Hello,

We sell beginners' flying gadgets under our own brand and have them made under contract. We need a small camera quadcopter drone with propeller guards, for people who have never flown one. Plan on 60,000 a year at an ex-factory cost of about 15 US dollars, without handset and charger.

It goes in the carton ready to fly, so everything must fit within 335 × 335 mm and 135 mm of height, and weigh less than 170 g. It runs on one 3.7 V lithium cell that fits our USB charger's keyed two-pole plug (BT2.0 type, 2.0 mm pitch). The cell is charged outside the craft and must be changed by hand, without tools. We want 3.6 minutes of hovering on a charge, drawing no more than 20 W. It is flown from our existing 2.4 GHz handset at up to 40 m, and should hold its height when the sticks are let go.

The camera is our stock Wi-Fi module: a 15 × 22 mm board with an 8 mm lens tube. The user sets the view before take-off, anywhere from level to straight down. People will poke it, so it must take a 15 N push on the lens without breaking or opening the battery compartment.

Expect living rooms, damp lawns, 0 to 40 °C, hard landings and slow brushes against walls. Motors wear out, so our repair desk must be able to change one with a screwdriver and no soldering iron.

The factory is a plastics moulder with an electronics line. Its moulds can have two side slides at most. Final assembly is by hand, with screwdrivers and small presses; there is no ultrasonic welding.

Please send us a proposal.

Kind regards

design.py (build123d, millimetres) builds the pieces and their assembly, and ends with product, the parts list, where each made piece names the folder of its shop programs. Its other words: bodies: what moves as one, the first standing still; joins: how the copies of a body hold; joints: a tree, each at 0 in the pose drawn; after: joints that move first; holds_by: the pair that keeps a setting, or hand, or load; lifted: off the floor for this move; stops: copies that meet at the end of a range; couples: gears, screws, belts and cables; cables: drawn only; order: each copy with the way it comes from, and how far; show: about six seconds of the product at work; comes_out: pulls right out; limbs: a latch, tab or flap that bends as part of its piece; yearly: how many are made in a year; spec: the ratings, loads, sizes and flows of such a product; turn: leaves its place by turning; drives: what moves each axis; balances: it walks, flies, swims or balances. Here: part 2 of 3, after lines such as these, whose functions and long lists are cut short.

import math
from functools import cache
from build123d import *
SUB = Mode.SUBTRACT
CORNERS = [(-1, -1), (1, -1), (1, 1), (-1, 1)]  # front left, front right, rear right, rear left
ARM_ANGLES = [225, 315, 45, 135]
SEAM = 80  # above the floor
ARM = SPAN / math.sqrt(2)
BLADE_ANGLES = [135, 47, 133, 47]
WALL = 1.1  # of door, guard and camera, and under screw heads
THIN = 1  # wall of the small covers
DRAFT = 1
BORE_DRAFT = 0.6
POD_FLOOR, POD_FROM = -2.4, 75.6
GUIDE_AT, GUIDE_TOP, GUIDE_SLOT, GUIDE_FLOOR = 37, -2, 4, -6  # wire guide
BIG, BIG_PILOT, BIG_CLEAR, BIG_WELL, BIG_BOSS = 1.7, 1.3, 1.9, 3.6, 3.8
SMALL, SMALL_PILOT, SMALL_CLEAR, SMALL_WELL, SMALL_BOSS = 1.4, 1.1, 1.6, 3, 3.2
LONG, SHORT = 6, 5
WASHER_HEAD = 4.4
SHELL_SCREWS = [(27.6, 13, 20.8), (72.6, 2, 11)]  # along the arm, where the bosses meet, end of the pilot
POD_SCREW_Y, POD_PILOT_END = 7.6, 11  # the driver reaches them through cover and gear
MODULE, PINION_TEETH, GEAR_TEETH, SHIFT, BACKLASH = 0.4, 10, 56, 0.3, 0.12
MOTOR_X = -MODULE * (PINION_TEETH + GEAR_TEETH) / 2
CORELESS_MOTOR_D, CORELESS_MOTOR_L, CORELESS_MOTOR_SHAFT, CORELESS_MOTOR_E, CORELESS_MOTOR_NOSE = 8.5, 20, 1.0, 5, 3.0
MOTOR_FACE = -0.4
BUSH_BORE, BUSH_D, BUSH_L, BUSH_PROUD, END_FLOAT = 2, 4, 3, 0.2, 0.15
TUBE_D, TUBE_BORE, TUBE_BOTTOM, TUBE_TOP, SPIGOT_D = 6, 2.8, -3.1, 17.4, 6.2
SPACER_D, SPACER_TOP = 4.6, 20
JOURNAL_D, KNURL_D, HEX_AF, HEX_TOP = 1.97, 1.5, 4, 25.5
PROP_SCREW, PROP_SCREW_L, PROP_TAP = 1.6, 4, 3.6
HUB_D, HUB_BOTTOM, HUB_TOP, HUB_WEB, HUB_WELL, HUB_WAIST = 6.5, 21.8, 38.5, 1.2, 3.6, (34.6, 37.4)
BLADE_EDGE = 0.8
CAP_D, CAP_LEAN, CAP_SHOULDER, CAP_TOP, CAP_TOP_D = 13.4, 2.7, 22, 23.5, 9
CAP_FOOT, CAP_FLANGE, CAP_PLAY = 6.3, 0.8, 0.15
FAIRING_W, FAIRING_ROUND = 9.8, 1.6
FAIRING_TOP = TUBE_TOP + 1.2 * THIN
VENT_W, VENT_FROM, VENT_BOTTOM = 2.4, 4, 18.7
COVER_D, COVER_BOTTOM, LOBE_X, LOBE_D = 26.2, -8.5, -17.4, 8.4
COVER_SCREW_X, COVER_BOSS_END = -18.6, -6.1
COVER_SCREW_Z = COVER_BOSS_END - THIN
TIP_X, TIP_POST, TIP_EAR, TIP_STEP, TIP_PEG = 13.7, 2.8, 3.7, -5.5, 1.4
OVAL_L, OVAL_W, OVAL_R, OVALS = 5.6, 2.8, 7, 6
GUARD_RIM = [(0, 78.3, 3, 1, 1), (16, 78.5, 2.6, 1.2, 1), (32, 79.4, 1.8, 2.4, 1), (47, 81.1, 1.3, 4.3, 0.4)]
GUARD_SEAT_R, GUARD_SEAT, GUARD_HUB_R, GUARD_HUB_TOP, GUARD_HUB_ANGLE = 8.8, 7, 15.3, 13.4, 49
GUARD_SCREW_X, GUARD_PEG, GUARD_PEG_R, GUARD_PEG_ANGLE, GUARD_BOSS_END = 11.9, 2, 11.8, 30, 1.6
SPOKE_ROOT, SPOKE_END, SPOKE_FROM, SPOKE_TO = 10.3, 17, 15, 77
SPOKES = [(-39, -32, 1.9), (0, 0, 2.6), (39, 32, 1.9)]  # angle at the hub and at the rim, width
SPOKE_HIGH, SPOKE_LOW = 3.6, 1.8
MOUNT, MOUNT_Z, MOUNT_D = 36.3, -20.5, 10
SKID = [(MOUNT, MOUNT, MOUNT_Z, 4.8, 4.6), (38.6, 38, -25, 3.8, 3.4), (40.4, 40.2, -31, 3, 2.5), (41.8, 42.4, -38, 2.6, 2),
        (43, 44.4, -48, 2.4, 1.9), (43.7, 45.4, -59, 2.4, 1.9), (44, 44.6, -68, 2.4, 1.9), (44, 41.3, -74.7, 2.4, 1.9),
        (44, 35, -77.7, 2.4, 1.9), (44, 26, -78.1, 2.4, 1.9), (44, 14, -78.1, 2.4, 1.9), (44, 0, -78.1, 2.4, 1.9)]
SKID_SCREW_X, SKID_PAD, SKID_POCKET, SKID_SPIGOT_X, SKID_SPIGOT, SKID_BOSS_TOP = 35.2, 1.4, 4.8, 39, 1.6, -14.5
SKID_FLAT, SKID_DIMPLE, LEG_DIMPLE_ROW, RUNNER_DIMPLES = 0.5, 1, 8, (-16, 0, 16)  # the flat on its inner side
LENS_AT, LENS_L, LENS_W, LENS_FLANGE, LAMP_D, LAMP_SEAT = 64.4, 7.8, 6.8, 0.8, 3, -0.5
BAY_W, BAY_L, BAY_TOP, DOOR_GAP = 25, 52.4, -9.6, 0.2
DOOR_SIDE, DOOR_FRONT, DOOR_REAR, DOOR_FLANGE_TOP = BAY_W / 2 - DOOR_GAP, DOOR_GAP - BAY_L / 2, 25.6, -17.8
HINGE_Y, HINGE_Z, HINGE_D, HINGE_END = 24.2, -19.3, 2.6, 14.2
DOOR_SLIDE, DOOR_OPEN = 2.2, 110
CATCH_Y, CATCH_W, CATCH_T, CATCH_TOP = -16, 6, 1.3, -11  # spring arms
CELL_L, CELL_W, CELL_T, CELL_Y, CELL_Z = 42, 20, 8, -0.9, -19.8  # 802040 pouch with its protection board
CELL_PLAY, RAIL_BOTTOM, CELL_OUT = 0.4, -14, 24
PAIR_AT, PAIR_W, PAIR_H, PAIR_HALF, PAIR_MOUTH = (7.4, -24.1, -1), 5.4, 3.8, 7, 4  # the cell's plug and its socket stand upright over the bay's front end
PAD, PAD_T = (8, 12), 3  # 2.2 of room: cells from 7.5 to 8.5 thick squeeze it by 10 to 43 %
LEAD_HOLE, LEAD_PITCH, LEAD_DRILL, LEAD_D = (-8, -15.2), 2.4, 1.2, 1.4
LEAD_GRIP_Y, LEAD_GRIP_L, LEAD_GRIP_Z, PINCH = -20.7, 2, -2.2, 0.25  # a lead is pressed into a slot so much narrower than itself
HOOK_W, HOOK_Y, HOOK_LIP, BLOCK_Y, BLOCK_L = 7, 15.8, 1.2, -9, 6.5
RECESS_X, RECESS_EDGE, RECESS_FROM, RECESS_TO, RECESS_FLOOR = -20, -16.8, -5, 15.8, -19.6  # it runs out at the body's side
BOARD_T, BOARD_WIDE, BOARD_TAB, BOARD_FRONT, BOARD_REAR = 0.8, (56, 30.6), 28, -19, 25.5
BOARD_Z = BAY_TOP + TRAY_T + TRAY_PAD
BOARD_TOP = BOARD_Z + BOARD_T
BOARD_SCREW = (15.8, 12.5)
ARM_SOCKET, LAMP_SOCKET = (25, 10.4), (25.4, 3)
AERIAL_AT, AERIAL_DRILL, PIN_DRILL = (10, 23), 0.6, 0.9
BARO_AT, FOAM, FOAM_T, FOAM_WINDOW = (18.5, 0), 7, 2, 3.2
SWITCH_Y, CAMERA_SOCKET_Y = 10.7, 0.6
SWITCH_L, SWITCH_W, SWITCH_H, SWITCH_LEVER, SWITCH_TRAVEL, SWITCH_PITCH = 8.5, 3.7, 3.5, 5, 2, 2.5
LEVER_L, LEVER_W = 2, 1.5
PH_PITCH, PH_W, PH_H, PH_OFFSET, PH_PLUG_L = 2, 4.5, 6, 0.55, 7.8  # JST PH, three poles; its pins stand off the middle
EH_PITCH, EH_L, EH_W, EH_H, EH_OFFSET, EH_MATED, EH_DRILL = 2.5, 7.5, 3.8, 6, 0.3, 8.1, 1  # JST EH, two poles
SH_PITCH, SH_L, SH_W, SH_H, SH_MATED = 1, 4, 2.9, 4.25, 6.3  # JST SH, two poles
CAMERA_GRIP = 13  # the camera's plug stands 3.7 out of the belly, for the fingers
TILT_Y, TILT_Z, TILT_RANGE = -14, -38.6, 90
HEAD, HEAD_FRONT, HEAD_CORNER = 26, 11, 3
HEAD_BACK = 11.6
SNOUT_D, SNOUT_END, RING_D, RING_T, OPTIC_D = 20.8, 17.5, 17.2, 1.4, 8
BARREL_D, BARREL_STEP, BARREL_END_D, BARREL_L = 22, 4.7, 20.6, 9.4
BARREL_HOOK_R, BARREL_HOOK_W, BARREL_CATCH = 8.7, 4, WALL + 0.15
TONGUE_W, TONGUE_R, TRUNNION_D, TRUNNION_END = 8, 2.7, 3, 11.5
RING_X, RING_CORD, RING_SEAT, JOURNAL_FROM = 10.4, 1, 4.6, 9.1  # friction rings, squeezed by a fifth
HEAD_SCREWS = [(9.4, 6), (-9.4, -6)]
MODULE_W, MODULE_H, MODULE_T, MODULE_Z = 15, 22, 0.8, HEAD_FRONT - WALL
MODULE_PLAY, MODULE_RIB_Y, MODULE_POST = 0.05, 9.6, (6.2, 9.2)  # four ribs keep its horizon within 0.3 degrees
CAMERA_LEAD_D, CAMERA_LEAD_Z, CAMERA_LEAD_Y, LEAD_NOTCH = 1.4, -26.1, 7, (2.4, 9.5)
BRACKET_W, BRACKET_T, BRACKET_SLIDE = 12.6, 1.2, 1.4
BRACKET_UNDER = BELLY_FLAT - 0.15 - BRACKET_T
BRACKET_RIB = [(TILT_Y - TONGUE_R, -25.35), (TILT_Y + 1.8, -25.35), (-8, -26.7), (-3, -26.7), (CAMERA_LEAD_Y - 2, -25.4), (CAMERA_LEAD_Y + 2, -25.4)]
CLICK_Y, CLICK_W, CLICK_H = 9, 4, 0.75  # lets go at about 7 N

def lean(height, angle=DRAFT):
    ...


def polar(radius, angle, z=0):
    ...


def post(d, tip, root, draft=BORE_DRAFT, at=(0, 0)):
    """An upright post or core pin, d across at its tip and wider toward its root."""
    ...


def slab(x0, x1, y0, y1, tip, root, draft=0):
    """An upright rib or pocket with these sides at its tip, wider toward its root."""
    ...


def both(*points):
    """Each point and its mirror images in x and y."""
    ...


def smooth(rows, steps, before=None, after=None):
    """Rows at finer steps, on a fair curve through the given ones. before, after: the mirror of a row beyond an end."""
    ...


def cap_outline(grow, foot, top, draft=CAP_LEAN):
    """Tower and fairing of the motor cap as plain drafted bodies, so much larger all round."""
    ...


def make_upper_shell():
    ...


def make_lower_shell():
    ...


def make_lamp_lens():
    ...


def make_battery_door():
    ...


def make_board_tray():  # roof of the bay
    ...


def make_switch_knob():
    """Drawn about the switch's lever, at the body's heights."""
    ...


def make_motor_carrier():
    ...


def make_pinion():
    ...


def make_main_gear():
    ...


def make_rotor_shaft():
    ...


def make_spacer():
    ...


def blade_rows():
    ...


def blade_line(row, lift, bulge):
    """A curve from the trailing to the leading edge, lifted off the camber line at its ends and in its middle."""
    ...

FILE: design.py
def blade():
    sections = []
    for row in blade_rows():
        top, bottom = (blade_line(row, s * BLADE_EDGE / 2, s * row[-1] / 2) for s in (1, -1))
        sections.append(Wire([top, Edge.make_line(top @ 1, bottom @ 1), bottom, Edge.make_line(bottom @ 0, top @ 0)]))
    return Solid.make_loft(sections)


@cache
def make_propeller_a():
    """Lifts when it turns anticlockwise, seen from above."""
    with BuildPart() as propeller:
        with BuildSketch(Plane.XZ):
            Polygon((0, HUB_BOTTOM), (HUB_D / 2 - lean(HUB_WAIST[0] - HUB_BOTTOM, BORE_DRAFT), HUB_BOTTOM), *((HUB_D / 2, z) for z in HUB_WAIST),
                    (HUB_D / 2 - 0.15, HUB_TOP - 0.4), (HUB_D / 2 - 0.5, HUB_TOP), (0, HUB_TOP), align=None)
        revolve(axis=Axis.Z)
        with PolarLocations(0, 2):
            add(blade())
        with BuildSketch(Plane.XY.offset(HUB_BOTTOM)):
            RegularPolygon(HEX_AF / 2 + 0.07, 6, major_radius=False)
        extrude(amount=HEX_TOP - HUB_BOTTOM, taper=BORE_DRAFT, mode=SUB)
        add([post(HUB_WELL, HEX_TOP + HUB_WEB, HUB_TOP + 1), post(PROP_SCREW + 0.2, HEX_TOP, HUB_TOP, 0)], mode=SUB)
    return propeller.part


def make_propeller_b():
    with BuildPart() as propeller:
        add(make_propeller_a())
        mirror(about=Plane.XZ, mode=Mode.REPLACE)
    return propeller.part


def cap_form(wall):
    radius = lambda z: CAP_D / 2 - wall - lean(z - CAP_FOOT, CAP_LEAN)
    with BuildPart() as form:
        with BuildSketch(Plane.XY.offset(CAP_FOOT)):
            with Locations((MOTOR_X / 2, 0)):
                SlotCenterToCenter(-MOTOR_X, FAIRING_W - 2 * wall)
        extrude(amount=FAIRING_TOP - 1.2 * wall - CAP_FOOT, taper=CAP_LEAN)
        fillet(form.edges().group_by(Axis.Z)[-1], FAIRING_ROUND - wall)
        with BuildSketch(Plane.XZ.shift_origin((MOTOR_X, 0, 0))):
            Polygon((0, CAP_FOOT), (radius(CAP_FOOT), CAP_FOOT), (radius(CAP_SHOULDER), CAP_SHOULDER - wall * 0.75),
                    (CAP_TOP_D / 2 - wall * 0.6, CAP_TOP - wall * 1.1), (0, CAP_TOP - wall * 1.1), align=None)
        revolve(axis=Axis((MOTOR_X, 0, 0), (0, 0, 1)))
    return form.part


def cap_vents():
    with BuildPart() as vent:
        with BuildSketch(Plane.YZ.offset(VENT_FROM)):
            with Locations((0, VENT_BOTTOM + 5)):
                SlotOverall(10, VENT_W, rotation=90)
        extrude(amount=2.6)
    return [Pos(MOTOR_X, 0) * Rot(0, 0, a) * vent.part for a in ARM_ANGLES]


def make_motor_cap():
    with BuildPart() as cap:
        add(cap_form(0))
        add(cap_outline(CAP_FLANGE, CAP_FOOT, CAP_FOOT + THIN))  # flange under the upper shell
        add(cap_form(THIN), mode=SUB)
        add([*cap_vents(), post(SPACER_D + 0.7, TUBE_TOP - 0.5, FAIRING_TOP + 0.5, 0)], mode=SUB)
        for s in (1, -1):  # these ribs keep the motor down in a crash
            rib = slab(MOTOR_X - THIN / 2, MOTOR_X + THIN / 2, s * 3.2, s * CAP_D / 2, MOTOR_FACE + CORELESS_MOTOR_L + 0.3, CAP_TOP, DRAFT)
            add(rib & cap_form(THIN / 2))
    return cap.part


def cover_form(wall):
    big, small = COVER_D / 2 - wall, LOBE_D / 2 - wall
    angle = math.degrees(math.acos((big - small) / LOBE_X))
    with BuildPart() as form:
        with BuildSketch(Plane.XY.offset(POD_FLOOR)):
            with BuildLine():
                a, b = (polar(big, s * angle) for s in (1, -1))
                c, d = (polar(small, s * angle) + Vector(LOBE_X, 0) for s in (1, -1))
                ThreePointArc(b, (big, 0), a)
                Line(a, c)
                ThreePointArc(c, (LOBE_X - small, 0), d)
                Line(d, b)
            make_face()
        extrude(amount=POD_FLOOR - COVER_BOTTOM - wall, dir=(0, 0, -1), taper=DRAFT)
        if not wall:
            fillet(form.edges().group_by(Axis.Z)[0], 0.7)
    return form.part


def cover_notch():
    return slab(TIP_X - 3, TIP_X + 3, -TIP_EAR / 2 - 0.05, TIP_EAR / 2 + 0.05, TIP_STEP, 0, DRAFT)


def make_gear_cover():
    screw = (COVER_SCREW_X, 0)
    with BuildPart() as cover:
        add(cover_form(0))
        add(cover_form(THIN) - post(SMALL_WELL + 2 * THIN, COVER_BOSS_END, COVER_BOTTOM, 0, screw), mode=SUB)
        add(post(TIP_EAR, COVER_BOTTOM, TIP_STEP, 0, (TIP_X, 0)))
        add([cover_notch(), post(TIP_PEG + 0.2, COVER_BOTTOM, TIP_STEP, 0, (TIP_X, 0))], mode=SUB)
        add([post(SMALL_WELL, COVER_SCREW_Z, COVER_BOTTOM, 0, screw), post(SMALL_CLEAR, COVER_BOSS_END, COVER_BOTTOM, 0, screw)], mode=SUB)
        with BuildSketch(Plane.XY.offset(COVER_BOTTOM)):
            with PolarLocations(OVAL_R, OVALS, 30):
                SlotOverall(OVAL_L, OVAL_W)
            with Locations((0, 0), (MOTOR_X + 1, 0)):
                Circle(OVAL_W / 2)
        extrude(amount=THIN, mode=SUB)
    return cover.part


# ---------------------------------------------------------------- Guard and skid
def spoke_height(r):
    t = min(max((r - SPOKE_FROM) / (SPOKE_TO - SPOKE_FROM), 0), 1)
    return SPOKE_ROOT + (SPOKE_END - SPOKE_ROOT) * t ** 2.7


def spoke(at_hub, at_rim, width):
    start, end = polar(GUARD_HUB_R - 0.9, at_hub), polar(GUARD_RIM[0 if at_rim == 0 else 2][1], at_rim)
    sections = []
    for t in (k / 12 for k in range(13)):
        p = start + (end - start) * t
        plane = Plane((p.X, p.Y, spoke_height(p.length)), x_dir=(0, 0, 1), z_dir=end - start)
        high = SPOKE_HIGH - 0.8 * t - (SPOKE_HIGH - 0.8 - SPOKE_LOW) * t ** 4
        sections.append(Wire([Edge.make_ellipse(high / 2, min(width * (1 - 0.25 * t), high - 0.05) / 2, plane)]))
    return Solid.make_loft(sections)


def guard_rim():
    half = smooth(GUARD_RIM, 4, lambda r: (-r[0], *r[1:]))
    sections = []
    for angle, r, width, up, down in [(-row[0], *row[1:]) for row in half[:0:-1]] + half:
        side = [(width / 2 - 0.2, -down), (width / 2, -0.25), (width / 2, 0.25), (width / 2 - 0.2, up)]
        sections.append(Wire.make_polygon([polar(r + x, angle, SPOKE_END + z) for x, z in side + [(-x, z) for x, z in side[::-1]]]))
    return Solid.make_loft(sections)


def guard_hub(wall):
    """The quarter ring that fills the pod's shoulder."""
    inner, outer, top = GUARD_SEAT_R + 0.15 + wall, GUARD_HUB_R - wall, GUARD_HUB_TOP - wall
    sweep_angle = 2 * GUARD_HUB_ANGLE - 1 - 11 * wall
    with BuildPart() as hub:
        with BuildSketch(Plane.XZ.rotated((0, 0, -sweep_angle / 2))):
            with BuildLine():
                foot = outer + (0.1 if wall else -0.1)
                Polyline((outer - 3.2, top), (inner + 0.1, top), (inner, GUARD_SEAT), (foot, GUARD_SEAT), (outer, SPOKE_ROOT))
                TangentArc((outer - 3.2, top), (outer, SPOKE_ROOT), tangent=(1, 0))
            make_face()
        revolve(axis=Axis.Z, revolution_arc=sweep_angle)
    return hub.part


def make_guard():
    """Fends off a brush at under 1 m/s: it buckles at 5 N toward the rotor, 3 N at the end of its rim, and gives way there to 1 N up or down."""
    screw = (GUARD_SCREW_X, 0)
    with BuildPart() as guard:
        add(guard_hub(0))
        add(guard_hub(WALL) - slab(0, 20, -BIG_WELL / 2 - 1, BIG_WELL / 2 + 1, GUARD_SEAT, 15, DRAFT), mode=SUB)
        with PolarLocations(GUARD_PEG_R, 2, -GUARD_PEG_ANGLE, 4 * GUARD_PEG_ANGLE):
            add(post(GUARD_PEG - 0.1, GUARD_SEAT - 2.5, GUARD_HUB_TOP - 0.8))
        add([guard_rim(), *(spoke(*row) for row in SPOKES)])
        add([post(BIG_WELL - 0.1, GUARD_SEAT + 1.2, 15, at=screw), post(BIG_CLEAR, GUARD_SEAT, 15, 0, screw)], mode=SUB)
    return guard.part


def skid_rows():
    return smooth(SKID, 3, after=lambda r: (r[0], -r[1], *r[2:]))


def skid_pockets():
    """Room for the screws' heads under the pads, open toward the middle."""
    with BuildPart() as pocket:
        with BuildSketch(Plane.XY.offset(MOUNT_Z - SKID_PAD)):
            with Locations((SKID_SCREW_X, 0)):
                Circle(SKID_POCKET / 2)
                Polygon((0, SKID_POCKET / 2), (-8, SKID_POCKET / 2 + 0.3), (-8, -SKID_POCKET / 2 - 0.3), (0, -SKID_POCKET / 2), align=None)
        extrude(amount=20, dir=(0, 0, -1))
    return [Pos(0, y) * pocket.part for y in (MOUNT, -MOUNT)]


def skid_flat():
    """What lies inboard of the flat that runs down the legs and along the runner, with the dimples in it."""
    rows = skid_rows()
    flat_x = lambda row: row[0] - row[3] + SKID_FLAT
    with BuildPart() as inboard:
        with BuildSketch(Plane.XZ):
            with BuildLine():
                edge = Spline(*((flat_x(row), row[2]) for row in rows[3:19]))
                Polyline(edge @ 1, (flat_x(rows[18]), -SEAM - 1), (25, -SEAM - 1), (25, rows[3][2]), edge @ 0)
            make_face()
        extrude(amount=60, both=True)
        leg, runner = rows[LEG_DIMPLE_ROW], rows[-1]
        with Locations(*((flat_x(leg), s * leg[1], leg[2]) for s in (1, -1)), *((flat_x(runner), y, runner[2]) for y in RUNNER_DIMPLES)):
            Sphere(SKID_DIMPLE / 2)
    return inboard.part


def make_skid():
    half = skid_rows()
    rows = half + [(r[0], -r[1], *r[2:]) for r in half[-2::-1]]
    sections = []
    for k, (x, y, z, wide, thick) in enumerate(rows):
        a, b = rows[max(k - 1, 0)], rows[min(k + 1, len(rows) - 1)]
        tilt = min((MOUNT_Z - z) / 20, 1)  # the sections lie level at the mounts
        plane = Plane((x, y, z), x_dir=(1, 0, 0), z_dir=(0, (b[1] - a[1]) * tilt, b[2] - a[2]))
        sections.append(Wire([Edge.make_ellipse(wide, thick, plane).to_splines()]))
    with BuildPart() as skid:
        add(Solid.make_loft(sections))
        add(skid_flat(), mode=SUB)
        add(skid_pockets(), mode=SUB)
        with Locations((0, MOUNT), (0, -MOUNT)):
            add(post(SKID_SPIGOT, MOUNT_Z + 1, MOUNT_Z, 0, (SKID_SPIGOT_X, 0)))
            add(post(BIG_CLEAR, MOUNT_Z - SKID_PAD, MOUNT_Z, 0, (SKID_SCREW_X, 0)), mode=SUB)
    return skid.part


# ---------------------------------------------------------------- Camera. Each half is drawn with its joint face on z = 0 and the head's top toward +y; the lens looks along +z.
def trunnion_seats():
    """The journals and the grooves for the friction rings, half in each housing half."""
    with BuildPart() as seats:
        Cylinder(TRUNNION_D / 2 + 0.1, 2 * TRUNNION_END + 0.2, rotation=(0, 90, 0))
        with Locations((RING_X, 0), (-RING_X, 0)):
            Cylinder(RING_SEAT / 2, RING_CORD + 0.3, rotation=(0, 90, 0))
    return seats.part


def hook_slots():
    return [slab(-HEAD / 2 - 1, -HEAD / 2 + WALL + 0.3, s * (BARREL_HOOK_R - 0.1), s * (BARREL_HOOK_R + 1.1), -BARREL_HOOK_W / 2 - 0.1, BARREL_HOOK_W / 2 + 0.1) for s in (1, -1)]


def front_form(wall):
    with BuildPart() as form:
        with BuildSketch():
            RectangleRounded(HEAD - 2 * wall, HEAD - 2 * wall, HEAD_CORNER - wall)
        extrude(amount=HEAD_FRONT - wall, taper=BORE_DRAFT)
        if not wall:
            fillet(form.edges().group_by(Axis.Z)[-1], 0.9)
        add(post(SNOUT_D - 3.2 * wall, SNOUT_END - (RING_T + 0.3 + WALL) * bool(wall), HEAD_FRONT - 2, 2))
        if not wall:
            fillet(form.edges().group_by(Axis.Z)[-1], 0.6)
    return form.part


def front_slots():
    """For the side barrel's hooks and the bracket's tongue, whose slot ends in the level stop."""
    return [*hook_slots(), slab(-TONGUE_W / 2 - 0.2, TONGUE_W / 2 + 0.2, HEAD / 2 - 2, HEAD / 2 + 0.5, 0, TONGUE_R + 0.02)]


def front_vents():
    """The vent slot and the hole of the status lamp in the head's top."""
    lamp = Solid.make_cylinder(0.8, 3, Plane((7.3, HEAD / 2 - WALL - 0.4, 7), z_dir=(0, 1, 0)))
    return [slab(-4.8, 4.8, HEAD / 2 - WALL - 0.4, HEAD / 2 + 1.5, 4.2, 8.8), lamp]


def make_camera_front():
    inside = HEAD / 2
    with BuildPart() as room:
        add(front_form(WALL))
        for s in (1, -1):
            add(slab(s * JOURNAL_FROM, s * inside, -s * (RING_SEAT / 2 + 1), s * 5, 0, HEAD_FRONT, BORE_DRAFT), mode=SUB)
        for x, y in HEAD_SCREWS:
            add(slab(x - math.copysign(1.4, x), math.copysign(inside, x), y - SMALL_BOSS / 2, y + SMALL_BOSS / 2, 0, HEAD_FRONT, BORE_DRAFT), mode=SUB)
            add(post(SMALL_PILOT, HEAD_FRONT - 2, 0, 0, (x, y)))
        edge = MODULE_W / 2 + MODULE_PLAY
        with BuildSketch(Plane.XZ):  # they clock the module by its long edges
            Polygon((edge, HEAD_FRONT), (edge, MODULE_Z - 1.2), (edge + 0.8, MODULE_Z - 2.4), (inside, MODULE_Z - 2.4), (inside, HEAD_FRONT), align=None)
            mirror(about=Plane.YZ)
        with Locations((0, MODULE_RIB_Y), (0, -MODULE_RIB_Y)):
            add(extrude(amount=WALL / 2, both=True, mode=Mode.PRIVATE), mode=SUB)
    with BuildPart() as front:
        add(front_form(0))
        add(room.part, mode=SUB)
        add([post(RING_D, SNOUT_END - RING_T - 0.3, SNOUT_END, 0), post(RING_D - 2, HEAD_FRONT, SNOUT_END, 0)], mode=SUB)
        add([trunnion_seats(), *front_slots(), *front_vents()], mode=SUB)
    return front.part


def back_form(wall):
    """The top is round, so that it clears the bracket and its ribs."""
    half, deep, slim = HEAD / 2 - wall, HEAD_BACK - wall, lean(HEAD / 2, BORE_DRAFT)
    with BuildPart() as form:
        with BuildSketch(Plane.ZY) as side:
            with BuildLine():
                Polyline((-deep, half - deep), (-deep, slim - half), (0, -half), (0, half))
                RadiusArc((-deep, half - deep), (0, half), deep)
            make_face()
            fillet(side.vertices().group_by(Axis.X)[0].sort_by(Axis.Y)[0], HEAD_CORNER + 1 - wall)
        extrude(amount=HEAD, both=True)
        add(slab(slim - half, half - slim, -HEAD, HEAD, -HEAD / 2 - 0.1, 0, BORE_DRAFT), mode=Mode.INTERSECT)
        fillet(form.edges().filter_by(lambda e: abs(e.center().X) > half - 1 and e.center().Z < -0.1), HEAD_CORNER - wall)
    return form.part


def back_holes():
    wells = [post(SMALL_WELL, -1.5, -HEAD / 2 - 1, at=at) + post(SMALL_CLEAR, 0.5, -1.5, 0, at) for at in HEAD_SCREWS]
    slot = slab(-TONGUE_W / 2 - 0.2, TONGUE_W / 2 + 0.2, -TONGUE_R - 0.02, HEAD, 0.5, -HEAD)  # its end is the lower stop
    return [*wells, slot + slab(-LEAD_NOTCH[0] / 2, LEAD_NOTCH[0] / 2, -LEAD_NOTCH[1], 0, 0.5, -HEAD)]


def make_camera_back():
    inside = HEAD / 2
    with BuildPart() as room:
        add(back_form(WALL))
        for s in (1, -1):
            add(slab(s * JOURNAL_FROM, s * inside, -s * (RING_SEAT / 2 + 1), s * (HEAD_SCREWS[0][1] + 2.3), 0, -inside, BORE_DRAFT), mode=SUB)
        add([post(SMALL_WELL + 2 * THIN, 0, -inside, at=at) for at in HEAD_SCREWS], mode=SUB)
    with BuildPart() as back:
        add(back_form(0))
        add(room.part, mode=SUB)
        for s, root in ((1, -7.9), (-1, WALL / 2 - HEAD_BACK)):  # as the screws close the head, these press the module onto the front wall
            add(post(2, MODULE_Z - MODULE_T + 0.04, root, at=(-s * MODULE_POST[0], s * MODULE_POST[1])))
        add([trunnion_seats(), *hook_slots(), *back_holes()], mode=SUB)
    return back.part


def make_side_barrel():
    """Drawn along z from the head's side wall."""
    big, small, hook = BARREL_D / 2, BARREL_END_D / 2, BARREL_HOOK_R
    with BuildPart() as barrel:
        with BuildSketch(Plane.XZ):
            Polygon((big, 0), (big - 0.1, BARREL_STEP - 0.3), (big - 0.4, BARREL_STEP), (small, BARREL_STEP), (small - 0.1, BARREL_L - 0.6), (small - 0.7, BARREL_L),
                    (0, BARREL_L), (0, BARREL_L - WALL), (small - WALL - 0.1, BARREL_L - WALL), (small - WALL, BARREL_STEP - 0.8), (big - WALL - 0.1, BARREL_STEP - 1.4),
                    (big - WALL, 0), align=None)
        revolve(axis=Axis.Z)
        with BuildSketch(Plane.YZ) as hooks:
            Polygon((hook, -BARREL_CATCH - 1), (hook + 1.6, -BARREL_CATCH - 1), (hook + 1.6, -BARREL_CATCH), (hook + 1, -BARREL_CATCH), (hook + 1, 0), (big - 0.7, 0),
                    (small - 0.6, BARREL_L - 1), (hook - 0.15, BARREL_L - 1), align=None)
            mirror(about=Plane.YZ)
        extrude(amount=BARREL_HOOK_W / 2, both=True)
    return barrel.part


def make_lens_ring():
    top = SNOUT_END - 0.3
    with BuildPart() as ring:
        with BuildSketch(Plane.XZ):
            Polygon((OPTIC_D / 2 + 0.1, top - RING_T), (RING_D / 2 - 0.1, top - RING_T), (RING_D / 2 - 0.1, top), (OPTIC_D / 2 + 1.6, top),
                    (OPTIC_D / 2 + 0.1, top - 0.5), align=None)
        revolve(axis=Axis.Z)
    return ring.part


def make_camera_bracket():
    """Drawn where it hangs under the door."""
    top, under, front = BRACKET_UNDER + BRACKET_T, BRACKET_UNDER, TILT_Y - TONGUE_R
    slim, rib_from = lean(under - TILT_Z, BORE_DRAFT), HOOK_W / 2 + 0.15
    with BuildPart() as tongue:  # a channel, open to the front
        with BuildSketch(Plane.YZ.shift_origin((0, TILT_Y, 0))):
            Polygon((-TONGUE_R, under), (slim - TONGUE_R, TILT_Z - 0.6), (-1.5, TILT_Z - 2.1), (TONGUE_R - slim, TILT_Z - 2.1), (TONGUE_R, under), align=None)
        extrude(amount=TONGUE_W / 2, both=True)
        add(slab(slim - TONGUE_W / 2 + 0.04, TONGUE_W / 2 - slim - 0.04, front - 1, 0, TILT_Z - 3, under, BORE_DRAFT), mode=Mode.INTERSECT)
    with BuildPart() as ribs:  # they run along the tongue's sides and carry its load past the window
        with BuildSketch(Plane.YZ):
            Polygon((front, under), *BRACKET_RIB, (HOOK_Y - 3, under), align=None)
        extrude(amount=BRACKET_W / 2, both=True)
        add(slab(-rib_from, rib_from, BLOCK_Y - HOOK_LIP - 0.15, HOOK_Y, under, -28), mode=SUB)
        # Two jaws grip the camera's lead
        slot = (CAMERA_LEAD_D - PINCH) / 2
        add([slab(-BRACKET_W / 2, -rib_from, CAMERA_LEAD_Y + s * slot, CAMERA_LEAD_Y + s * (slot + 1.2), CAMERA_LEAD_Z - CAMERA_LEAD_D, BRACKET_RIB[-1][1]) for s in (1, -1)])
    with BuildPart() as bracket:
        with BuildSketch(Plane.XY.offset(under)):
            with Locations((0, front)):
                Rectangle(BRACKET_W, HOOK_Y - 0.05 - front, align=(Align.CENTER, Align.MIN))
            fillet(vertices().group_by(Axis.Y)[-1], 1)
            with Locations((0, BLOCK_Y - 0.05)):  # window for the door's block
                Rectangle(HOOK_W + 0.3, BLOCK_L + BRACKET_SLIDE + 0.3, align=(Align.CENTER, Align.MIN), mode=SUB)
            with Locations((0, CLICK_Y + 3)):  # the click's spring
                Rectangle(CLICK_W + 2, 11.5, align=(Align.CENTER, Align.MAX), mode=SUB)
            with Locations((0, CLICK_Y + 1.9)):
                Rectangle(CLICK_W, 11, align=(Align.CENTER, Align.MAX))
        extrude(amount=BRACKET_T)
        with BuildSketch(Plane.YZ):
            Polygon((CLICK_Y - 0.1, top), (CLICK_Y + 1.9, top), (CLICK_Y + 0.8, top + CLICK_H), (CLICK_Y + 0.4, top + CLICK_H), align=None)
        extrude(amount=CLICK_W / 2, both=True)
        add([tongue.part, ribs.part])
        add(slab(1.4 - TONGUE_W / 2, TONGUE_W / 2 - 1.4, TILT_Y - 2 * TONGUE_R, TILT_Y + TONGUE_R - 1.5, under, TILT_Z - 3, BORE_DRAFT), mode=SUB)
        with Locations(*[(s * (TRUNNION_END + TONGUE_W / 2 - 0.6) / 2, TILT_Y, TILT_Z) for s in (1, -1)]):
            Cylinder(TRUNNION_D / 2, TRUNNION_END - TONGUE_W / 2 + 0.6, rotation=(0, 90, 0))
    return bracket.part


# ---------------------------------------------------------------- Flight board
def board_holes():
    """The holes for the pins of the switch and the camera socket."""
    return [(RECESS_X, SWITCH_Y + k * SWITCH_PITCH) for k in (-1, 0, 1)] + [(RECESS_X - PH_OFFSET, CAMERA_SOCKET_Y + k * PH_PITCH) for k in (-1, 0, 1)]


def make_flight_board():
    with BuildPart() as board:
        with BuildSketch() as outline:
            Rectangle(*BOARD_WIDE)
            with Locations((0, BOARD_FRONT)):
                Rectangle(BOARD_TAB, BOARD_REAR - BOARD_FRONT, align=(Align.CENTER, Align.MIN))
            fillet(outline.vertices(), 1)
            with both(BOARD_SCREW):
                Circle(SMALL_CLEAR / 2, mode=SUB)
            with Locations(*board_holes()):
                Circle(PIN_DRILL / 2, mode=SUB)
            with both(ARM_SOCKET), GridLocations(0, EH_PITCH, 1, 2):
                Circle(EH_DRILL / 2, mode=SUB)
            with Locations(LEAD_HOLE), GridLocations(LEAD_PITCH, 0, 2, 1):
                Circle(LEAD_DRILL / 2, mode=SUB)
            with Locations(AERIAL_AT):
                Circle(AERIAL_DRILL / 2, mode=SUB)
        extrude(amount=BOARD_T)
    return board.part


def make_foam_collar():  # stands round the barometer
    with BuildPart() as collar:
        with BuildSketch():
            RectangleRounded(FOAM, FOAM, 1)
            RectangleRounded(FOAM_WINDOW, FOAM_WINDOW, 0.5, mode=SUB)
        extrude(amount=FOAM_T)
    return collar.part


def make_barometer_foam():  # keeps the rotors' wash and the light off the barometer
    with BuildPart() as foam:
        with BuildSketch():
            RectangleRounded(FOAM, FOAM, 1)
        extrude(amount=FOAM_T)
    return foam.part


def make_cell_pad():  # leaves the cell room to swell
    with BuildPart() as pad:
        with BuildSketch():
            RectangleRounded(*PAD, 2)
        extrude(amount=PAD_T)
    return pad.part


# ---------------------------------------------------------------- Bought parts
def screw(d, length, pointed=True, washer=0):
    """A cross-recessed pan head screw; the head bears on z = 0."""
    head, high = (0.95 * d, 0.82 * d) if pointed else (d, 1.3)
    tip = [(0.09 * d, -length), (d / 2, 0.8 * d - length)] if pointed else [(0.38 * d, -length), (d / 2, 0.2 - length)]
    rim_points = [(washer / 2, 0), (washer / 2, 0.3), (head, 0.3)] if washer else [(head, 0)]
    with BuildPart() as part:
        with BuildSketch(Plane.XZ):
            Polygon((0, -length), *tip, (d / 2, 0), *rim_points, (head, 0.55 * high), (0.65 * d, high), (0, high), align=None)
        revolve(axis=Axis.Z)
        with Locations((0, 0, high)):
            Box(d, 0.22 * d, high, mode=SUB)
            Box(0.22 * d, d, high, mode=SUB)
    return part.part


def make_coreless_motor_can():
    with BuildPart() as can:
        with Locations((0, 0, -CORELESS_MOTOR_L / 2)):
            Cylinder(CORELESS_MOTOR_D / 2, CORELESS_MOTOR_L)
        fillet(can.edges().group_by(Axis.Z)[-1], 0.4)  # drawn can: rounded at the front, rolled over the plastic cap at the rear
        with Locations((0, 0, 0.2)):
            Cylinder(CORELESS_MOTOR_NOSE / 2, 0.6)
        with Locations((0, 0, -CORELESS_MOTOR_L)):
            Cylinder(CORELESS_MOTOR_D / 2 - 0.5, 0.8, mode=Mode.SUBTRACT)  # the rear cap lies 0.4 inside the rim
        with PolarLocations(CORELESS_MOTOR_D * 0.3, 3, 90):
            Hole(0.35, 0.6)  # vent dimples
        with Locations((0, 0, 0.5)):
            Hole(CORELESS_MOTOR_SHAFT / 2 + 0.03, CORELESS_MOTOR_L - 1.5)
    return can.part


def make_coreless_motor_shaft():
    with BuildPart() as shaft:
        with Locations((0, 0, CORELESS_MOTOR_E)):
            Cylinder(CORELESS_MOTOR_SHAFT / 2, CORELESS_MOTOR_E + CORELESS_MOTOR_L - 3, align=(Align.CENTER, Align.CENTER, Align.MAX))
        chamfer(shaft.edges().group_by(Axis.Z)[-1], 0.1)
    return shaft.part


def make_bush():
    with BuildPart() as bush:
        add(post(BUSH_D, 0, BUSH_L, 0))
        add(post(BUSH_BORE + 0.01, 0, BUSH_L, 0), mode=SUB)
        chamfer(bush.edges().filter_by(GeomType.CIRCLE), 0.2)
    return bush.part


def make_lamp():
    with BuildPart() as lamp:
        add(post(LAMP_D, 1, 5.16, 0))
        fillet(lamp.edges().group_by(Axis.Z)[-1], 1.45)
        add(post(3.8, 0, 1, 0))
        add([slab(x - 0.25, x + 0.25, -0.25, 0.25, -4, 0) for x in (1.25, -1.25)])
    return lamp.part


def make_friction_ring():
    with BuildPart() as ring:
        Torus((TRUNNION_D + RING_CORD) / 2, RING_CORD / 2)
    return ring.part


def make_cell():
    with BuildPart() as cell:
        Box(CELL_W, CELL_L, CELL_T, align=(Align.CENTER, Align.CENTER, Align.MIN))
        fillet(cell.edges(), 1.2)
    return cell.part


def make_cell_socket():
    """Two poles at 2 mm, along x; the plug goes in from below."""
    with BuildPart() as socket:
        add(slab(-PAIR_W / 2, PAIR_W / 2, -PAIR_H / 2, PAIR_H / 2, PAIR_HALF, -1))
        add([slab(-2, 2, -1.2, 1.2, PAIR_MOUTH - 1, -1), slab(-0.5, 0.5, 1.2, 1.6, PAIR_MOUTH - 1, -1)], mode=SUB)
    return socket.part


def make_cell_plug():
    with BuildPart() as plug:
        add([slab(-2.01, 2.01, -1.21, 1.21, PAIR_MOUTH - 1, -1), slab(-0.45, 0.45, 1.2, 1.55, PAIR_MOUTH - 1, -1), slab(-PAIR_W / 2, PAIR_W / 2, -1.6, 1.6, -PAIR_HALF, -1)])
    return plug.part

def header(long, wide, high, wall, pins=(), offset=0):
    """An upright board socket with a keyway in its wall; its body stands off the pins by offset."""
    with BuildPart() as socket:
        with Locations((0, offset)):
            add(slab(-long / 2, long / 2, -wide / 2, wide / 2, 0, high))
            add([slab(wall - long / 2, long / 2 - wall, wall - wide / 2, wide / 2 - wall, 1.5, high), slab(-long / 5, long / 5, wide / 2 - wall, wide / 2, 2, high)], mode=SUB)
        for x in pins:
            add(post(0.6, -3.2, 0, 0, (x, 0)))
    return socket.part


def housing(long, wide, high, wall, mated, wires, offset=0):
    """The keyed plug of that socket, with a mouth for each wire."""
    with BuildPart() as plug:
        with Locations((0, offset)):
            add(slab(wall - long / 2 - 0.01, long / 2 - wall + 0.01, wall - wide / 2 - 0.01, wide / 2 - wall + 0.01, 1.5, high))
            add([slab(0.1 - long / 5, long / 5 - 0.1, wide / 2 - wall, wide / 2 - 0.1, 2.2, high), slab(0.05 - long / 2, long / 2 - 0.05, -wide / 2, wide / 2, high + 0.05, mated)])
            add(slab(wall - long / 2, long / 2 - wall, wall - wide / 2, wide / 2 - wall, high, high + 0.05))
            add([post(d, mated - 1, mated, 0, (x, 0)) for x, d in wires], mode=SUB)
    return plug.part


def make_switch_body():
    with BuildPart() as body:
        add(slab(-SWITCH_L / 2, SWITCH_L / 2, -SWITCH_W / 2, SWITCH_W / 2, 0, SWITCH_H))
        add(slab(-1.02 - SWITCH_TRAVEL / 2, 1.02 + SWITCH_TRAVEL / 2, -0.85, 0.85, SWITCH_H - 1, SWITCH_H), mode=SUB)
        add([slab(k * SWITCH_PITCH - 0.3, k * SWITCH_PITCH + 0.3, -0.2, 0.2, -3.2, 0) for k in (-1, 0, 1)])
    return body.part


def make_switch_lever():
    with BuildPart() as lever:
        add(slab(-(LEVER_L + SWITCH_TRAVEL) / 2, (LEVER_L - SWITCH_TRAVEL) / 2, -LEVER_W / 2, LEVER_W / 2, SWITCH_H - 0.95, SWITCH_H + SWITCH_LEVER))
    return lever.part


def make_camera_module():
    """Wi-Fi board with its shield, the sensor's holder and the lens tube."""
    with BuildPart() as module:
        add(slab(-MODULE_W / 2, MODULE_W / 2, -MODULE_H / 2, MODULE_H / 2, MODULE_Z - MODULE_T, MODULE_Z))
        add([slab(-5, 5, -7, 3, MODULE_Z - MODULE_T - 1.5, MODULE_Z - MODULE_T), slab(-4.5, 4.5, -4.5, 4.5, MODULE_Z, MODULE_Z + 3)])
        add(post(OPTIC_D, MODULE_Z + 3, SNOUT_END - 1.6, 0))
    return module.part


def make_camera_optic():
    with BuildPart() as optic:
        with BuildSketch(Plane.XZ):
            with BuildLine():
                foot = SNOUT_END - 1.6
                Polyline((0, foot + 1.3), (0, foot), (OPTIC_D / 2 - 0.1, foot), (OPTIC_D / 2 - 0.1, foot + 0.4))
                TangentArc((0, foot + 1.3), (OPTIC_D / 2 - 0.1, foot + 0.4), tangent=(1, 0))
            make_face()
        revolve(axis=Axis.Z)
        add(post(OPTIC_D / 2, foot + 0.8, foot + 2, 30), mode=SUB)  # the aperture's step
    return optic.part


# ---------------------------------------------------------------- Places
BODY = Pos(0, 0, SEAM)
ARMS = [BODY * Rot(0, 0, a) for a in ARM_ANGLES]
PODS = [arm * Pos(ARM, 0) for arm in ARMS]
ROTORS = [pod * Rot(0, 0, blade_angle - a) for pod, blade_angle, a in zip(PODS, BLADE_ANGLES, ARM_ANGLES)]
HEAD_AT = BODY * Pos(0, TILT_Y, TILT_Z) * Rot(90, 0, 0)
UP = Rot(180, 0, 0)  # turns a part over, as for a screw that goes in from below
MOTORS = [pod * Pos(MOTOR_X, 0, MOTOR_FACE) * UP for pod in PODS]
ARM_SOCKETS = [BODY * Pos(i * ARM_SOCKET[0], j * ARM_SOCKET[1], BOARD_TOP) * Rot(0, 0, -90 * j) for i, j in CORNERS]
LAMP_SOCKETS = [BODY * Pos(i * LAMP_SOCKET[0], j * LAMP_SOCKET[1], BOARD_TOP) * Rot(0, 0, -90 * i) for i, j in CORNERS]
UNDER_BOARD = lambda x, y: BODY * Pos(x, y, BOARD_Z) * Rot(0, 0, 90) * UP
SWITCH_AT, CAMERA_SOCKET_AT = UNDER_BOARD(RECESS_X, SWITCH_Y), UNDER_BOARD(RECESS_X - PH_OFFSET, CAMERA_SOCKET_Y)
PAIR = BODY * Pos(*PAIR_AT)

if __name__ == "__main__":
    carrier, can, motor_shaft, pinion, bush = make_motor_carrier(), make_coreless_motor_can(), make_coreless_motor_shaft(), make_pinion(), make_bush()
    gear, shaft, spacer, cap, cover = make_main_gear(), make_rotor_shaft(), make_spacer(), make_motor_cap(), make_gear_cover()
    propeller_a, propeller_b, guard, skid = make_propeller_a(), make_propeller_b(), make_guard(), make_skid()
    lens, lamp, friction_ring = make_lamp_lens(), make_lamp(), make_friction_ring()
    big_screw, small_screw, short_screw = screw(BIG, LONG), screw(SMALL, LONG), screw(SMALL, SHORT)
    skid_screw, propeller_screw = screw(BIG, LONG, washer=WASHER_HEAD), screw(PROP_SCREW, PROP_SCREW_L, pointed=False)
    eh, sh, ph = (EH_L, EH_W, EH_H, 0.5), (SH_L, SH_W, SH_H, 0.45), (PH_PLUG_L + 0.1, PH_W, PH_H, 0.55)
    arm_socket = header(*eh, (-EH_PITCH / 2, EH_PITCH / 2), -EH_OFFSET)
    arm_plug = housing(*eh, EH_MATED, [(s * EH_PITCH / 2, 1.4) for s in (1, -1)], -EH_OFFSET)
    lamp_socket, lamp_plug = header(*sh), housing(*sh, SH_MATED, [(s * SH_PITCH / 2, 0.7) for s in (1, -1)])
    camera_socket = header(*ph, (-PH_PITCH, 0, PH_PITCH), PH_OFFSET)
    camera_plug = housing(*ph, PH_H + CAMERA_GRIP, [(0, CAMERA_LEAD_D)], PH_OFFSET)
    assembly = Compound(children=[
        BODY * make_lower_shell(),  # Lower shell-1
        BODY * make_upper_shell(),  # Upper shell-1
        BODY * make_battery_door(),  # Battery door-1
        BODY * make_board_tray(),  # Board tray-1
        *[pod * carrier for pod in PODS],  # Motor carrier
        *[pod * Pos(0, 0, z) * bush for pod in PODS for z in (TUBE_BOTTOM - BUSH_PROUD, TUBE_TOP + BUSH_PROUD - BUSH_L)],  # Bush
        *[motor * can for motor in MOTORS],  # Motor can
        *[motor * motor_shaft for motor in MOTORS],  # Motor shaft
        *[pod * Pos(MOTOR_X, 0) * pinion for pod in PODS],  # Pinion
        *[pod * Rot(0, 0, 180 / GEAR_TEETH) * gear for pod in PODS],  # Main gear
        *[rotor * shaft for rotor in ROTORS],  # Rotor shaft
        *[rotor * spacer for rotor in ROTORS],  # Spacer
        *[rotor * propeller_a for rotor in ROTORS[0::2]],  # Propeller A
        *[rotor * propeller_b for rotor in ROTORS[1::2]],  # Propeller B
        *[pod * cap for pod in PODS],  # Motor cap
        *[pod * cover for pod in PODS],  # Gear cover
        *[pod * guard for pod in PODS],  # Guard
        *[BODY * Rot(0, 0, a) * skid for a in (180, 0)],  # Skid
        *[arm * lens for arm in ARMS],  # Lamp lens
        *[arm * Pos(LENS_AT, 0, LAMP_SEAT + 1) * Rot(0, 0, 90) * UP * lamp for arm in ARMS],  # Lamp
        BODY * Pos(0, 0, BOARD_Z) * make_flight_board(),  # Flight board-1
        BODY * Pos(*BARO_AT, BOARD_TOP) * make_foam_collar(),  # Foam collar-1
        BODY * Pos(*BARO_AT, BOARD_TOP + FOAM_T) * make_barometer_foam(),  # Barometer foam-1
        *[place * arm_socket for place in ARM_SOCKETS],  # Arm socket
        *[place * arm_plug for place in ARM_SOCKETS],  # Arm plug
        *[place * lamp_socket for place in LAMP_SOCKETS],  # Lamp socket
        *[place * lamp_plug for place in LAMP_SOCKETS],  # Lamp plug
        SWITCH_AT * make_switch_body(),  # Power switch-1
        SWITCH_AT * make_switch_lever(),  # Switch lever-1
        BODY * Pos(RECESS_X, SWITCH_Y - SWITCH_TRAVEL / 2) * make_switch_knob(),  # Switch knob-1
        CAMERA_SOCKET_AT * camera_socket,  # Camera socket-1
        CAMERA_SOCKET_AT * camera_plug,  # Camera plug-1
        BODY * Pos(0, CELL_Y, CELL_Z) * make_cell(),  # Cell-1
        BODY * Pos(0, CELL_Y, BAY_TOP - PAD_T) * make_cell_pad(),  # Cell pad-1
        PAIR * make_cell_socket(),  # Cell socket-1
        PAIR * make_cell_plug(),  # Cell plug-1
        BODY * make_camera_bracket(),  # Camera bracket-1
        HEAD_AT * make_camera_front(),  # Camera front-1
        HEAD_AT * make_camera_back(),  # Camera back-1
        HEAD_AT * Pos(-HEAD / 2, 0) * Rot(0, -90, 0) * make_side_barrel(),  # Side barrel-1
        HEAD_AT * make_lens_ring(),  # Lens ring-1
        HEAD_AT * make_camera_module(),  # Camera module-1
        HEAD_AT * make_camera_optic(),  # Camera optic-1
        *[HEAD_AT * Pos(x, 0) * Rot(0, 90, 0) * friction_ring for x in (RING_X, -RING_X)],  # Friction ring
        *[arm * Pos(u, 0, z - WALL) * UP * big_screw for u, z, _ in SHELL_SCREWS for arm in ARMS],  # Shell screw
        *[pod * Pos(0, y, POD_FLOOR) * UP * small_screw for pod in PODS for y in (POD_SCREW_Y, -POD_SCREW_Y)],  # Pod screw
        *[pod * Pos(COVER_SCREW_X, 0, COVER_SCREW_Z) * UP * short_screw for pod in PODS],  # Cover screw
        *[pod * Pos(GUARD_SCREW_X, 0, GUARD_SEAT + 1.2) * big_screw for pod in PODS],  # Guard screw
        *[rotor * Pos(0, 0, HEX_TOP + HUB_WEB) * propeller_screw for rotor in ROTORS],  # Propeller screw
        *[BODY * Pos(i * SKID_SCREW_X, j * MOUNT, MOUNT_Z - SKID_PAD) * UP * skid_screw for i, j in CORNERS],  # Skid screw
        *[BODY * Pos(i * BOARD_SCREW[0], j * BOARD_SCREW[1], BOARD_TOP) * small_screw for i, j in CORNERS],  # Board screw
        *[HEAD_AT * Pos(x, y, -1.5) * UP * small_screw for x, y in HEAD_SCREWS],  # Camera screw
    ])

# ---------------------------------------------------------------- The product
NAMES = ["front left", "front right", "rear right", "rear left"]
FOUR = range(1, 5)
PROPELLERS = ["Propeller A-1", "Propeller B-1", "Propeller A-2", "Propeller B-2"]
TURNS = [1, -1, 1, -1]
MOTOR = "coreless motor 8.5 x 20, shaft 1, 3.7 V, 46000 rpm"
SWITCH = "slide switch SPDT, 8.5 x 3.7, 2 mm travel, lever 5, 0.5 A"
CAMERA = "Wi-Fi camera module 1.3 MP with lens, 3.7 V 1 W"
WHITE, SILVER = "white plastic", "#c4c6cb paint"


def spot(place, x=0, y=0, z=0):
    return [round(v, 3) for v in (place * Pos(x, y, z)).position]


def way(place, x, y, z):
    return [round(a - b, 3) for a, b in zip(spot(place, x, y, z), spot(place))]


def copies(name, count):
    return [f"{name}-{k + 1}" for k in range(count)]


def moulded(name, material, finish=WHITE):
    return {name: {"folder": name.lower().replace(" ", "_"), "material": material, "finish": finish}}


def wire(d, finish, *points):
    """points: body, place, point, direction."""
    return {"d": d, "finish": finish, "through": [[body, spot(place, *p), way(place, *v)] for body, place, p, v in points]}


def arm_wires(k):
    """Motor pair and lamp pair of one arm, each from its own plug: past the screw well, through the guide."""
    (i, j), arm, wires = CORNERS[k], ARMS[k], []
    motor, wing = ARM + MOTOR_X, -i * j  # wing: the side of the arm on which its plugs stand
    for s, lamp_wire in ((1, False), (1, True), (-1, True), (-1, False)):
        near = s * wing  # 1: the wire that stays on that side
        if lamp_wire:
            run = [(LAMP_SOCKETS[k], (-s * SH_PITCH / 2, 0, SH_MATED - 0.8), (0, 0, 1)), (arm, (24.5, wing * 13.4 + s * 0.4, 8), (1, -wing * 0.6, 0)),
                   (arm, (32.5, wing * 5 + s * 0.5, 2.5), (1, -wing * 1.2, -1.2)), (arm, (GUIDE_AT + 1, s * 0.5, -2.8), (1, -wing * 0.2, -0.2)),
                   (arm, (52, s * 1.25, 4), (1, 0, 0.6)), (arm, (LENS_AT - 3, s * 1.25, 7.5), (1, 0, 0)), (arm, (LENS_AT, s * 1.25, LAMP_SEAT + 5), (0, 0, -1))]
        else:
            run = [(ARM_SOCKETS[k], (near * EH_PITCH / 2, -EH_OFFSET, EH_MATED - 0.8), (0, 0, 1)), (arm, (27.6, wing * 8 + s * 0.8, 5.2), (1, -wing, 0)),
                   (arm, (32, wing * 3.6 + s * 0.8, 0), (1, -wing * 0.8, -1.6)), (arm, (GUIDE_AT, s * 1, -4.5), (1, -wing * 0.2, -0.2)),
                   (arm, (52, s * 3.6, 1), (1, 0, 0.3)), (arm, (LENS_AT, s * 4, 3.2), (1, 0, 0)), (arm, (72.6, s * 3.4, 3.4), (1, 0, 0)),
                   (arm, (76.6, s * 1.4, 3.6), (1, -s * 0.6, 0.2)), (arm, (motor - 4.67, s * 0.5, 7), (0, 0, 1)), (arm, (motor - 4.64, s * 0.5, 19.2), (0, 0, 1)),
                   (arm, (motor - 2.4, s * 1, 21.5), (1, 0.2 * s, 0)), (arm, (motor, s * 1.7, MOTOR_FACE + CORELESS_MOTOR_L - 0.4), (0, 0, -1))]
        colours = ("yellow", "green") if lamp_wire else ("white", "black") if TURNS[k] > 0 else ("red", "blue")
        minus = s < 0 if lamp_wire else near > 0  # the first colour is plus, and goes to pin 1 of its socket
        wires.append(wire(0.6 if lamp_wire else 0.8, colours[minus] + " plastic", *(("frame", *p) for p in run)))
    return wires


def cell_wires(s, colour):
    """The cell's own lead, along its front end; and the board's, through the tray's grip, whose loop lets plug and socket come right out of the bay."""
    (pair_x, pair_y, _), x, low = PAIR_AT, LEAD_HOLE[0] + s * LEAD_PITCH / 2, -16.6 - s * 0.75
    return [wire(LEAD_D, colour, ("cell", BODY, (1.2 - CELL_W / 2, CELL_Y - CELL_L / 2, low), (1, -0.7, 0)), ("cell", BODY, (0, pair_y, low), (1, 0, 0)),
                 ("cell", BODY, (pair_x + s, pair_y, BAY_TOP), (0, 0, 1)), ("cell", PAIR, (s, 0, -PAIR_HALF), (0, 0, 1))),
            wire(LEAD_D, colour, ("cell", PAIR, (s, 0, PAIR_HALF), (0, 0, 1)), ("frame", BODY, (0, pair_y - 0.5, 12 + s), (-1, 0, 0)),
                 ("frame", BODY, (x, -26.2, 3), (0, 0, -1)), ("frame", BODY, (x, LEAD_GRIP_Y - LEAD_GRIP_L / 2, LEAD_GRIP_Z), (0, 1, 0)),
                 ("frame", BODY, (x, LEAD_GRIP_Y + LEAD_GRIP_L / 2, LEAD_GRIP_Z), (0, 1, 0)), ("frame", BODY, (x, LEAD_HOLE[1], BOARD_TOP), (0, 0, -1)))]


def camera_lead():
    """Round the tilt axis, out of the head's back and into the bracket's jaws; from there a bow of 45 mm, of which the open door takes 42."""
    jaws = (CAMERA_LEAD_Y, CAMERA_LEAD_Z)
    return wire(CAMERA_LEAD_D, "white plastic", ("camera", HEAD_AT, (0, -5, MODULE_Z - MODULE_T - 1.5), (0, 0, -1)), ("camera", HEAD_AT, (0, -5, 0), (0, 0, -1)),
                ("door", BODY, (0, TILT_Y + 5, TILT_Z), (0, 0, 1)), ("door", BODY, (0, TILT_Y + 5, CAMERA_LEAD_Z - 4.6), (0, 0, 1)),
                ("door", BODY, (0.3, TILT_Y + 9.6, CAMERA_LEAD_Z), (0, 1, 0)), ("door", BODY, (0.9, CAMERA_LEAD_Y - 4.5, CAMERA_LEAD_Z), (0, 1, 0)),
                ("door", BODY, (-HOOK_W / 2, *jaws), (-1, 0, 0)), ("door", BODY, (-BRACKET_W / 2, *jaws), (-1, 0, 0)),
                ("door", BODY, (-11.2, CAMERA_LEAD_Y + 1, -31), (0, 0.2, -1)), ("frame", BODY, (-11.2, CAMERA_LEAD_Y + 1.5, -38), (0, 0, -1)),
                ("frame", BODY, (-15.6, 4.6, -43.8), (-1, -0.9, 0)), ("frame", BODY, (RECESS_X, CAMERA_SOCKET_Y, -38), (0, 0, 1)),
                ("frame", BODY, (RECESS_X, CAMERA_SOCKET_Y, BOARD_Z - PH_H - CAMERA_GRIP + 0.8), (0, 0, 1)))


def step(names, *side, travel=40):
    return {"put": [names] if isinstance(names, str) else list(names), "from": list(side), "travel": travel}


def drive_group(k):
    return {"group": f"drive {k}", "steps": [{"put": [f"Motor carrier-{k}"]}, step(f"Bush-{2 * k - 1}", 0, 0, -1), step(f"Bush-{2 * k}", 0, 0, 1),
                                             step([f"Motor can-{k}", f"Motor shaft-{k}"], 0, 0, 1), step(f"Pinion-{k}", 0, 0, -1)]}


CATCH_X, CATCH_BEND = DOOR_SIDE - CATCH_T / 2, 6
UNLATCHED = {"left catch": CATCH_BEND, "right catch": CATCH_BEND, "door.slide": DOOR_SLIDE}
product = {
    "name": "Camera quadcopter with propeller guards",
    "yearly": 60000,
    "pieces": {
        **moulded("Upper shell", "ABS"), **moulded("Lower shell", "ABS"), **moulded("Battery door", "ABS"), **moulded("Board tray", "ABS"),
        **moulded("Motor carrier", "acetal (POM)"), **moulded("Motor cap", "ABS"), **moulded("Gear cover", "ABS"),
        **moulded("Pinion", "PA6"), **moulded("Main gear", "acetal (POM)"), **moulded("Spacer", "acetal (POM)"),
        **moulded("Propeller A", "PP"), **moulded("Propeller B", "PP"), **moulded("Guard", "PP"), **moulded("Skid", "PP"),
        **moulded("Lamp lens", "PC", "clear"), **moulded("Camera bracket", "ABS"), **moulded("Lens ring", "ABS", "black plastic"), **moulded("Switch knob", "ABS"),
        **moulded("Camera front", "ABS", SILVER), **moulded("Camera back", "ABS", SILVER), **moulded("Side barrel", "ABS", SILVER),
        "Rotor shaft": {"folder": "rotor_shaft", "material": "cold-heading steel C10C", "finish": "nickel"},
        "Flight board": {"folder": "flight_board", "material": "FR4", "finish": "green"},
        "Foam collar": {"folder": "foam_collar", "material": "foam", "finish": "black foam"},
        "Barometer foam": {"folder": "barometer_foam", "material": "foam", "finish": "black foam"},
        "Cell pad": {"folder": "cell_pad", "material": "foam", "finish": "black foam"},
        "Motor can": {"bought": MOTOR, "material": "steel, nickel plated", "finish": "nickel", "grams": 5.47},
        "Motor shaft": {"bought": MOTOR, "material": "stainless steel", "finish": "steel", "grams": 0.18},
        "Bush": {"bought": "sintered bronze bush 2 x 4 x 3, oil filled", "material": "sintered bronze", "finish": "bronze", "grams": 0.19},
        "Lamp": {"bought": "LED 3", "finish": "clear"},
        "Cell": {"bought": "lithium polymer pouch cell 802040, 3.7 V, 380 mAh, 25 C, 42 long with its protection board, whose temperature sensor bars charge, never discharge, above 45 deg C", "material": "foil pouch, lithium polymer", "finish": "silver foil", "grams": 11},
        "Cell plug": {"bought": "battery plug, BT2.0 type, 2 poles, keyed, 9 A steady and 15 A peak", "material": "PA6", "finish": WHITE, "grams": 0.15},
        "Cell socket": {"bought": "battery lead socket, BT2.0 type, 2 poles, keyed, 9 A steady and 15 A peak", "material": "PA6", "finish": WHITE, "grams": 0.2},
        "Arm socket": {"bought": "JST B2B-EH-A board socket, 2 poles, 3 A", "material": "PA6", "finish": "#e8e2cc plastic", "grams": 0.18},
        "Arm plug": {"bought": "JST EHR-2 plug on the motor's leads, 2 poles, 3 A", "material": "PA6", "finish": WHITE, "grams": 0.14},
        "Lamp socket": {"bought": "JST BM02B-SRSS-TB board socket, 2 poles, 1 A", "material": "PA6", "finish": "#e8e2cc plastic", "grams": 0.06},
        "Lamp plug": {"bought": "JST SHR-02V-S plug on the lamp's leads, 2 poles, 1 A", "material": "PA6", "finish": WHITE, "grams": 0.03},
        "Camera socket": {"bought": "JST B3B-PH-K board socket, 3 poles", "material": "PA6", "finish": "#e8e2cc plastic", "grams": 0.2},
        "Camera plug": {"bought": "overmoulded PH plug of the camera's lead, 3 poles", "material": "PA6", "finish": WHITE, "grams": 0.5},
        "Power switch": {"bought": SWITCH, "material": "zinc steel", "finish": "zinc steel", "grams": 0.24},
        "Switch lever": {"bought": SWITCH, "material": "pom", "finish": "black plastic", "grams": 0.04},
        "Camera module": {"bought": CAMERA, "material": "FR4", "finish": "black plastic", "grams": 2},
        "Camera optic": {"bought": CAMERA, "material": "glass", "finish": "#101a24 plastic", "grams": 0.1},
        "Friction ring": {"bought": "ORING 3x1"},
        **{name: {"bought": "TAPPING 1.7x6"} for name in ("Shell screw", "Guard screw")},
        **{name: {"bought": "TAPPING 1.4x6"} for name in ("Pod screw", "Board screw", "Camera screw")},
        "Cover screw": {"bought": "TAPPING 1.4x5"},
        "Propeller screw": {"bought": "pan head screw ISO 7045 M1.6 x 4 with a nylon locking patch", "material": "steel", "finish": "blackened steel", "grams": 0.12,
                            "threads": [{"male": True, "d": PROP_SCREW, "pitch": 0.35, "from": [0, 0, 0], "to": [0, 0, -PROP_SCREW_L]}]},
        "Skid screw": {"bought": "washer-head tapping screw 1.7 x 6", "material": "steel", "finish": "zinc steel", "grams": 0.13,
                       "threads": [{"male": True, "d": BIG, "pitch": -0.765, "from": [0, 0, 0], "to": [0, 0, -LONG]}]},
    },
    "bodies": {
        "frame": ["Lower shell-1"],
        **{f"{n} rotor": [f"Rotor shaft-{k}", f"Main gear-{k}", f"Spacer-{k}", p, f"Propeller screw-{k}"] for k, n, p in zip(FOUR, NAMES, PROPELLERS)},
        **{f"{n} motor": [f"Motor shaft-{k}", f"Pinion-{k}"] for k, n in zip(FOUR, NAMES)},
        "door": ["Battery door-1", "Camera bracket-1"],
        "camera": ["Camera front-1", "Camera back-1", "Side barrel-1", "Lens ring-1", "Camera module-1", "Camera optic-1", *copies("Camera screw", 2), *copies("Friction ring", 2)],
        "switch": ["Switch lever-1", "Switch knob-1"],
        "cell": ["Cell-1", "Cell plug-1", "Cell socket-1"],
    },
    "joins": [
        *([f"Bush-{k + 1}", f"Motor carrier-{k // 2 + 1}", "press"] for k in range(8)),
        *([f"{a}-{k}", f"{b}-{k}", "press"] for k in FOUR for a, b in (("Motor can", "Motor carrier"), ("Pinion", "Motor shaft"), ("Main gear", "Rotor shaft"))),
        *([f"Lamp lens-{k}", "Lower shell-1", "glue"] for k in FOUR), *([f"Lamp-{k}", f"Lamp lens-{k}", "glue"] for k in FOUR),
        *([name, "Flight board-1", "solder"] for name in (*copies("Arm socket", 4), *copies("Lamp socket", 4), "Power switch-1", "Camera socket-1")),
        ["Foam collar-1", "Flight board-1", "glue"], ["Barometer foam-1", "Foam collar-1", "glue"],
        ["Cell pad-1", "Board tray-1", "glue"], ["Camera optic-1", "Camera module-1", "glue"], ["Switch knob-1", "Switch lever-1", "press"],
        # The plugs hold by the springs of their contacts and are pulled by hand
        *([f"{n} plug-{k}", f"{n} socket-{k}", "press"] for k in FOUR for n in ("Arm", "Lamp")),
        ["Camera plug-1", "Camera socket-1", "press"], ["Cell plug-1", "Cell socket-1", "press"],
        ["Lens ring-1", "Camera front-1", "glue"], ["Camera bracket-1", "Battery door-1", "snap"],
    ],
    "joints": [
        *({"name": f"{n} rotor", "type": "hinge", "on": "frame", "moves": f"{n} rotor", "at": spot(pod, z=8), "axis": [0, 0, 1]} for n, pod in zip(NAMES, PODS)),
        *({"name": f"{n} motor", "type": "hinge", "on": "frame", "moves": f"{n} motor", "at": spot(motor), "axis": [0, 0, 1]} for n, motor in zip(NAMES, MOTORS)),
        # The lugs lie square on their sills, so no landing opens it; the ridges of both catches cam out of their grooves as a thumb slides it
        {"name": "door", "type": "turn-slide", "on": "frame", "moves": "door", "at": spot(BODY, 0, HINGE_Y, HINGE_Z), "axis": [0, -1, 0], "about": [1, 0, 0],
         "range": {"slide": [0, DOOR_SLIDE], "turn": [0, DOOR_OPEN]}, "after": UNLATCHED, "holds_by": ["left catch", "Lower shell-1"], "lifted": True},
        # The shut door presses the cell against its pad; with the door open it is lifted out on its leads and then unplugged
        {"name": "cell", "type": "slide", "on": "frame", "moves": "cell", "at": spot(BODY, 0, CELL_Y, CELL_Z), "axis": [0, 0, -1], "range": [0, CELL_OUT], "comes_out": True,
         "after": {**UNLATCHED, "door.turn": DOOR_OPEN}, "holds_by": ["Cell-1", "Battery door-1"], "lifted": True},
        # Both rings brake the head, with about 18 mN m together
        {"name": "camera tilt", "type": "hinge", "on": "door", "moves": "camera", "at": spot(HEAD_AT), "axis": [1, 0, 0], "range": [0, TILT_RANGE],
         "holds_by": ["Friction ring-1", "Camera bracket-1"]},
        {"name": "power", "type": "slide", "on": "frame", "moves": "switch", "at": spot(SWITCH_AT, z=SWITCH_H), "axis": [0, 1, 0], "range": [0, SWITCH_TRAVEL],
         "holds_by": ["Switch lever-1", "Power switch-1"]},
    ],
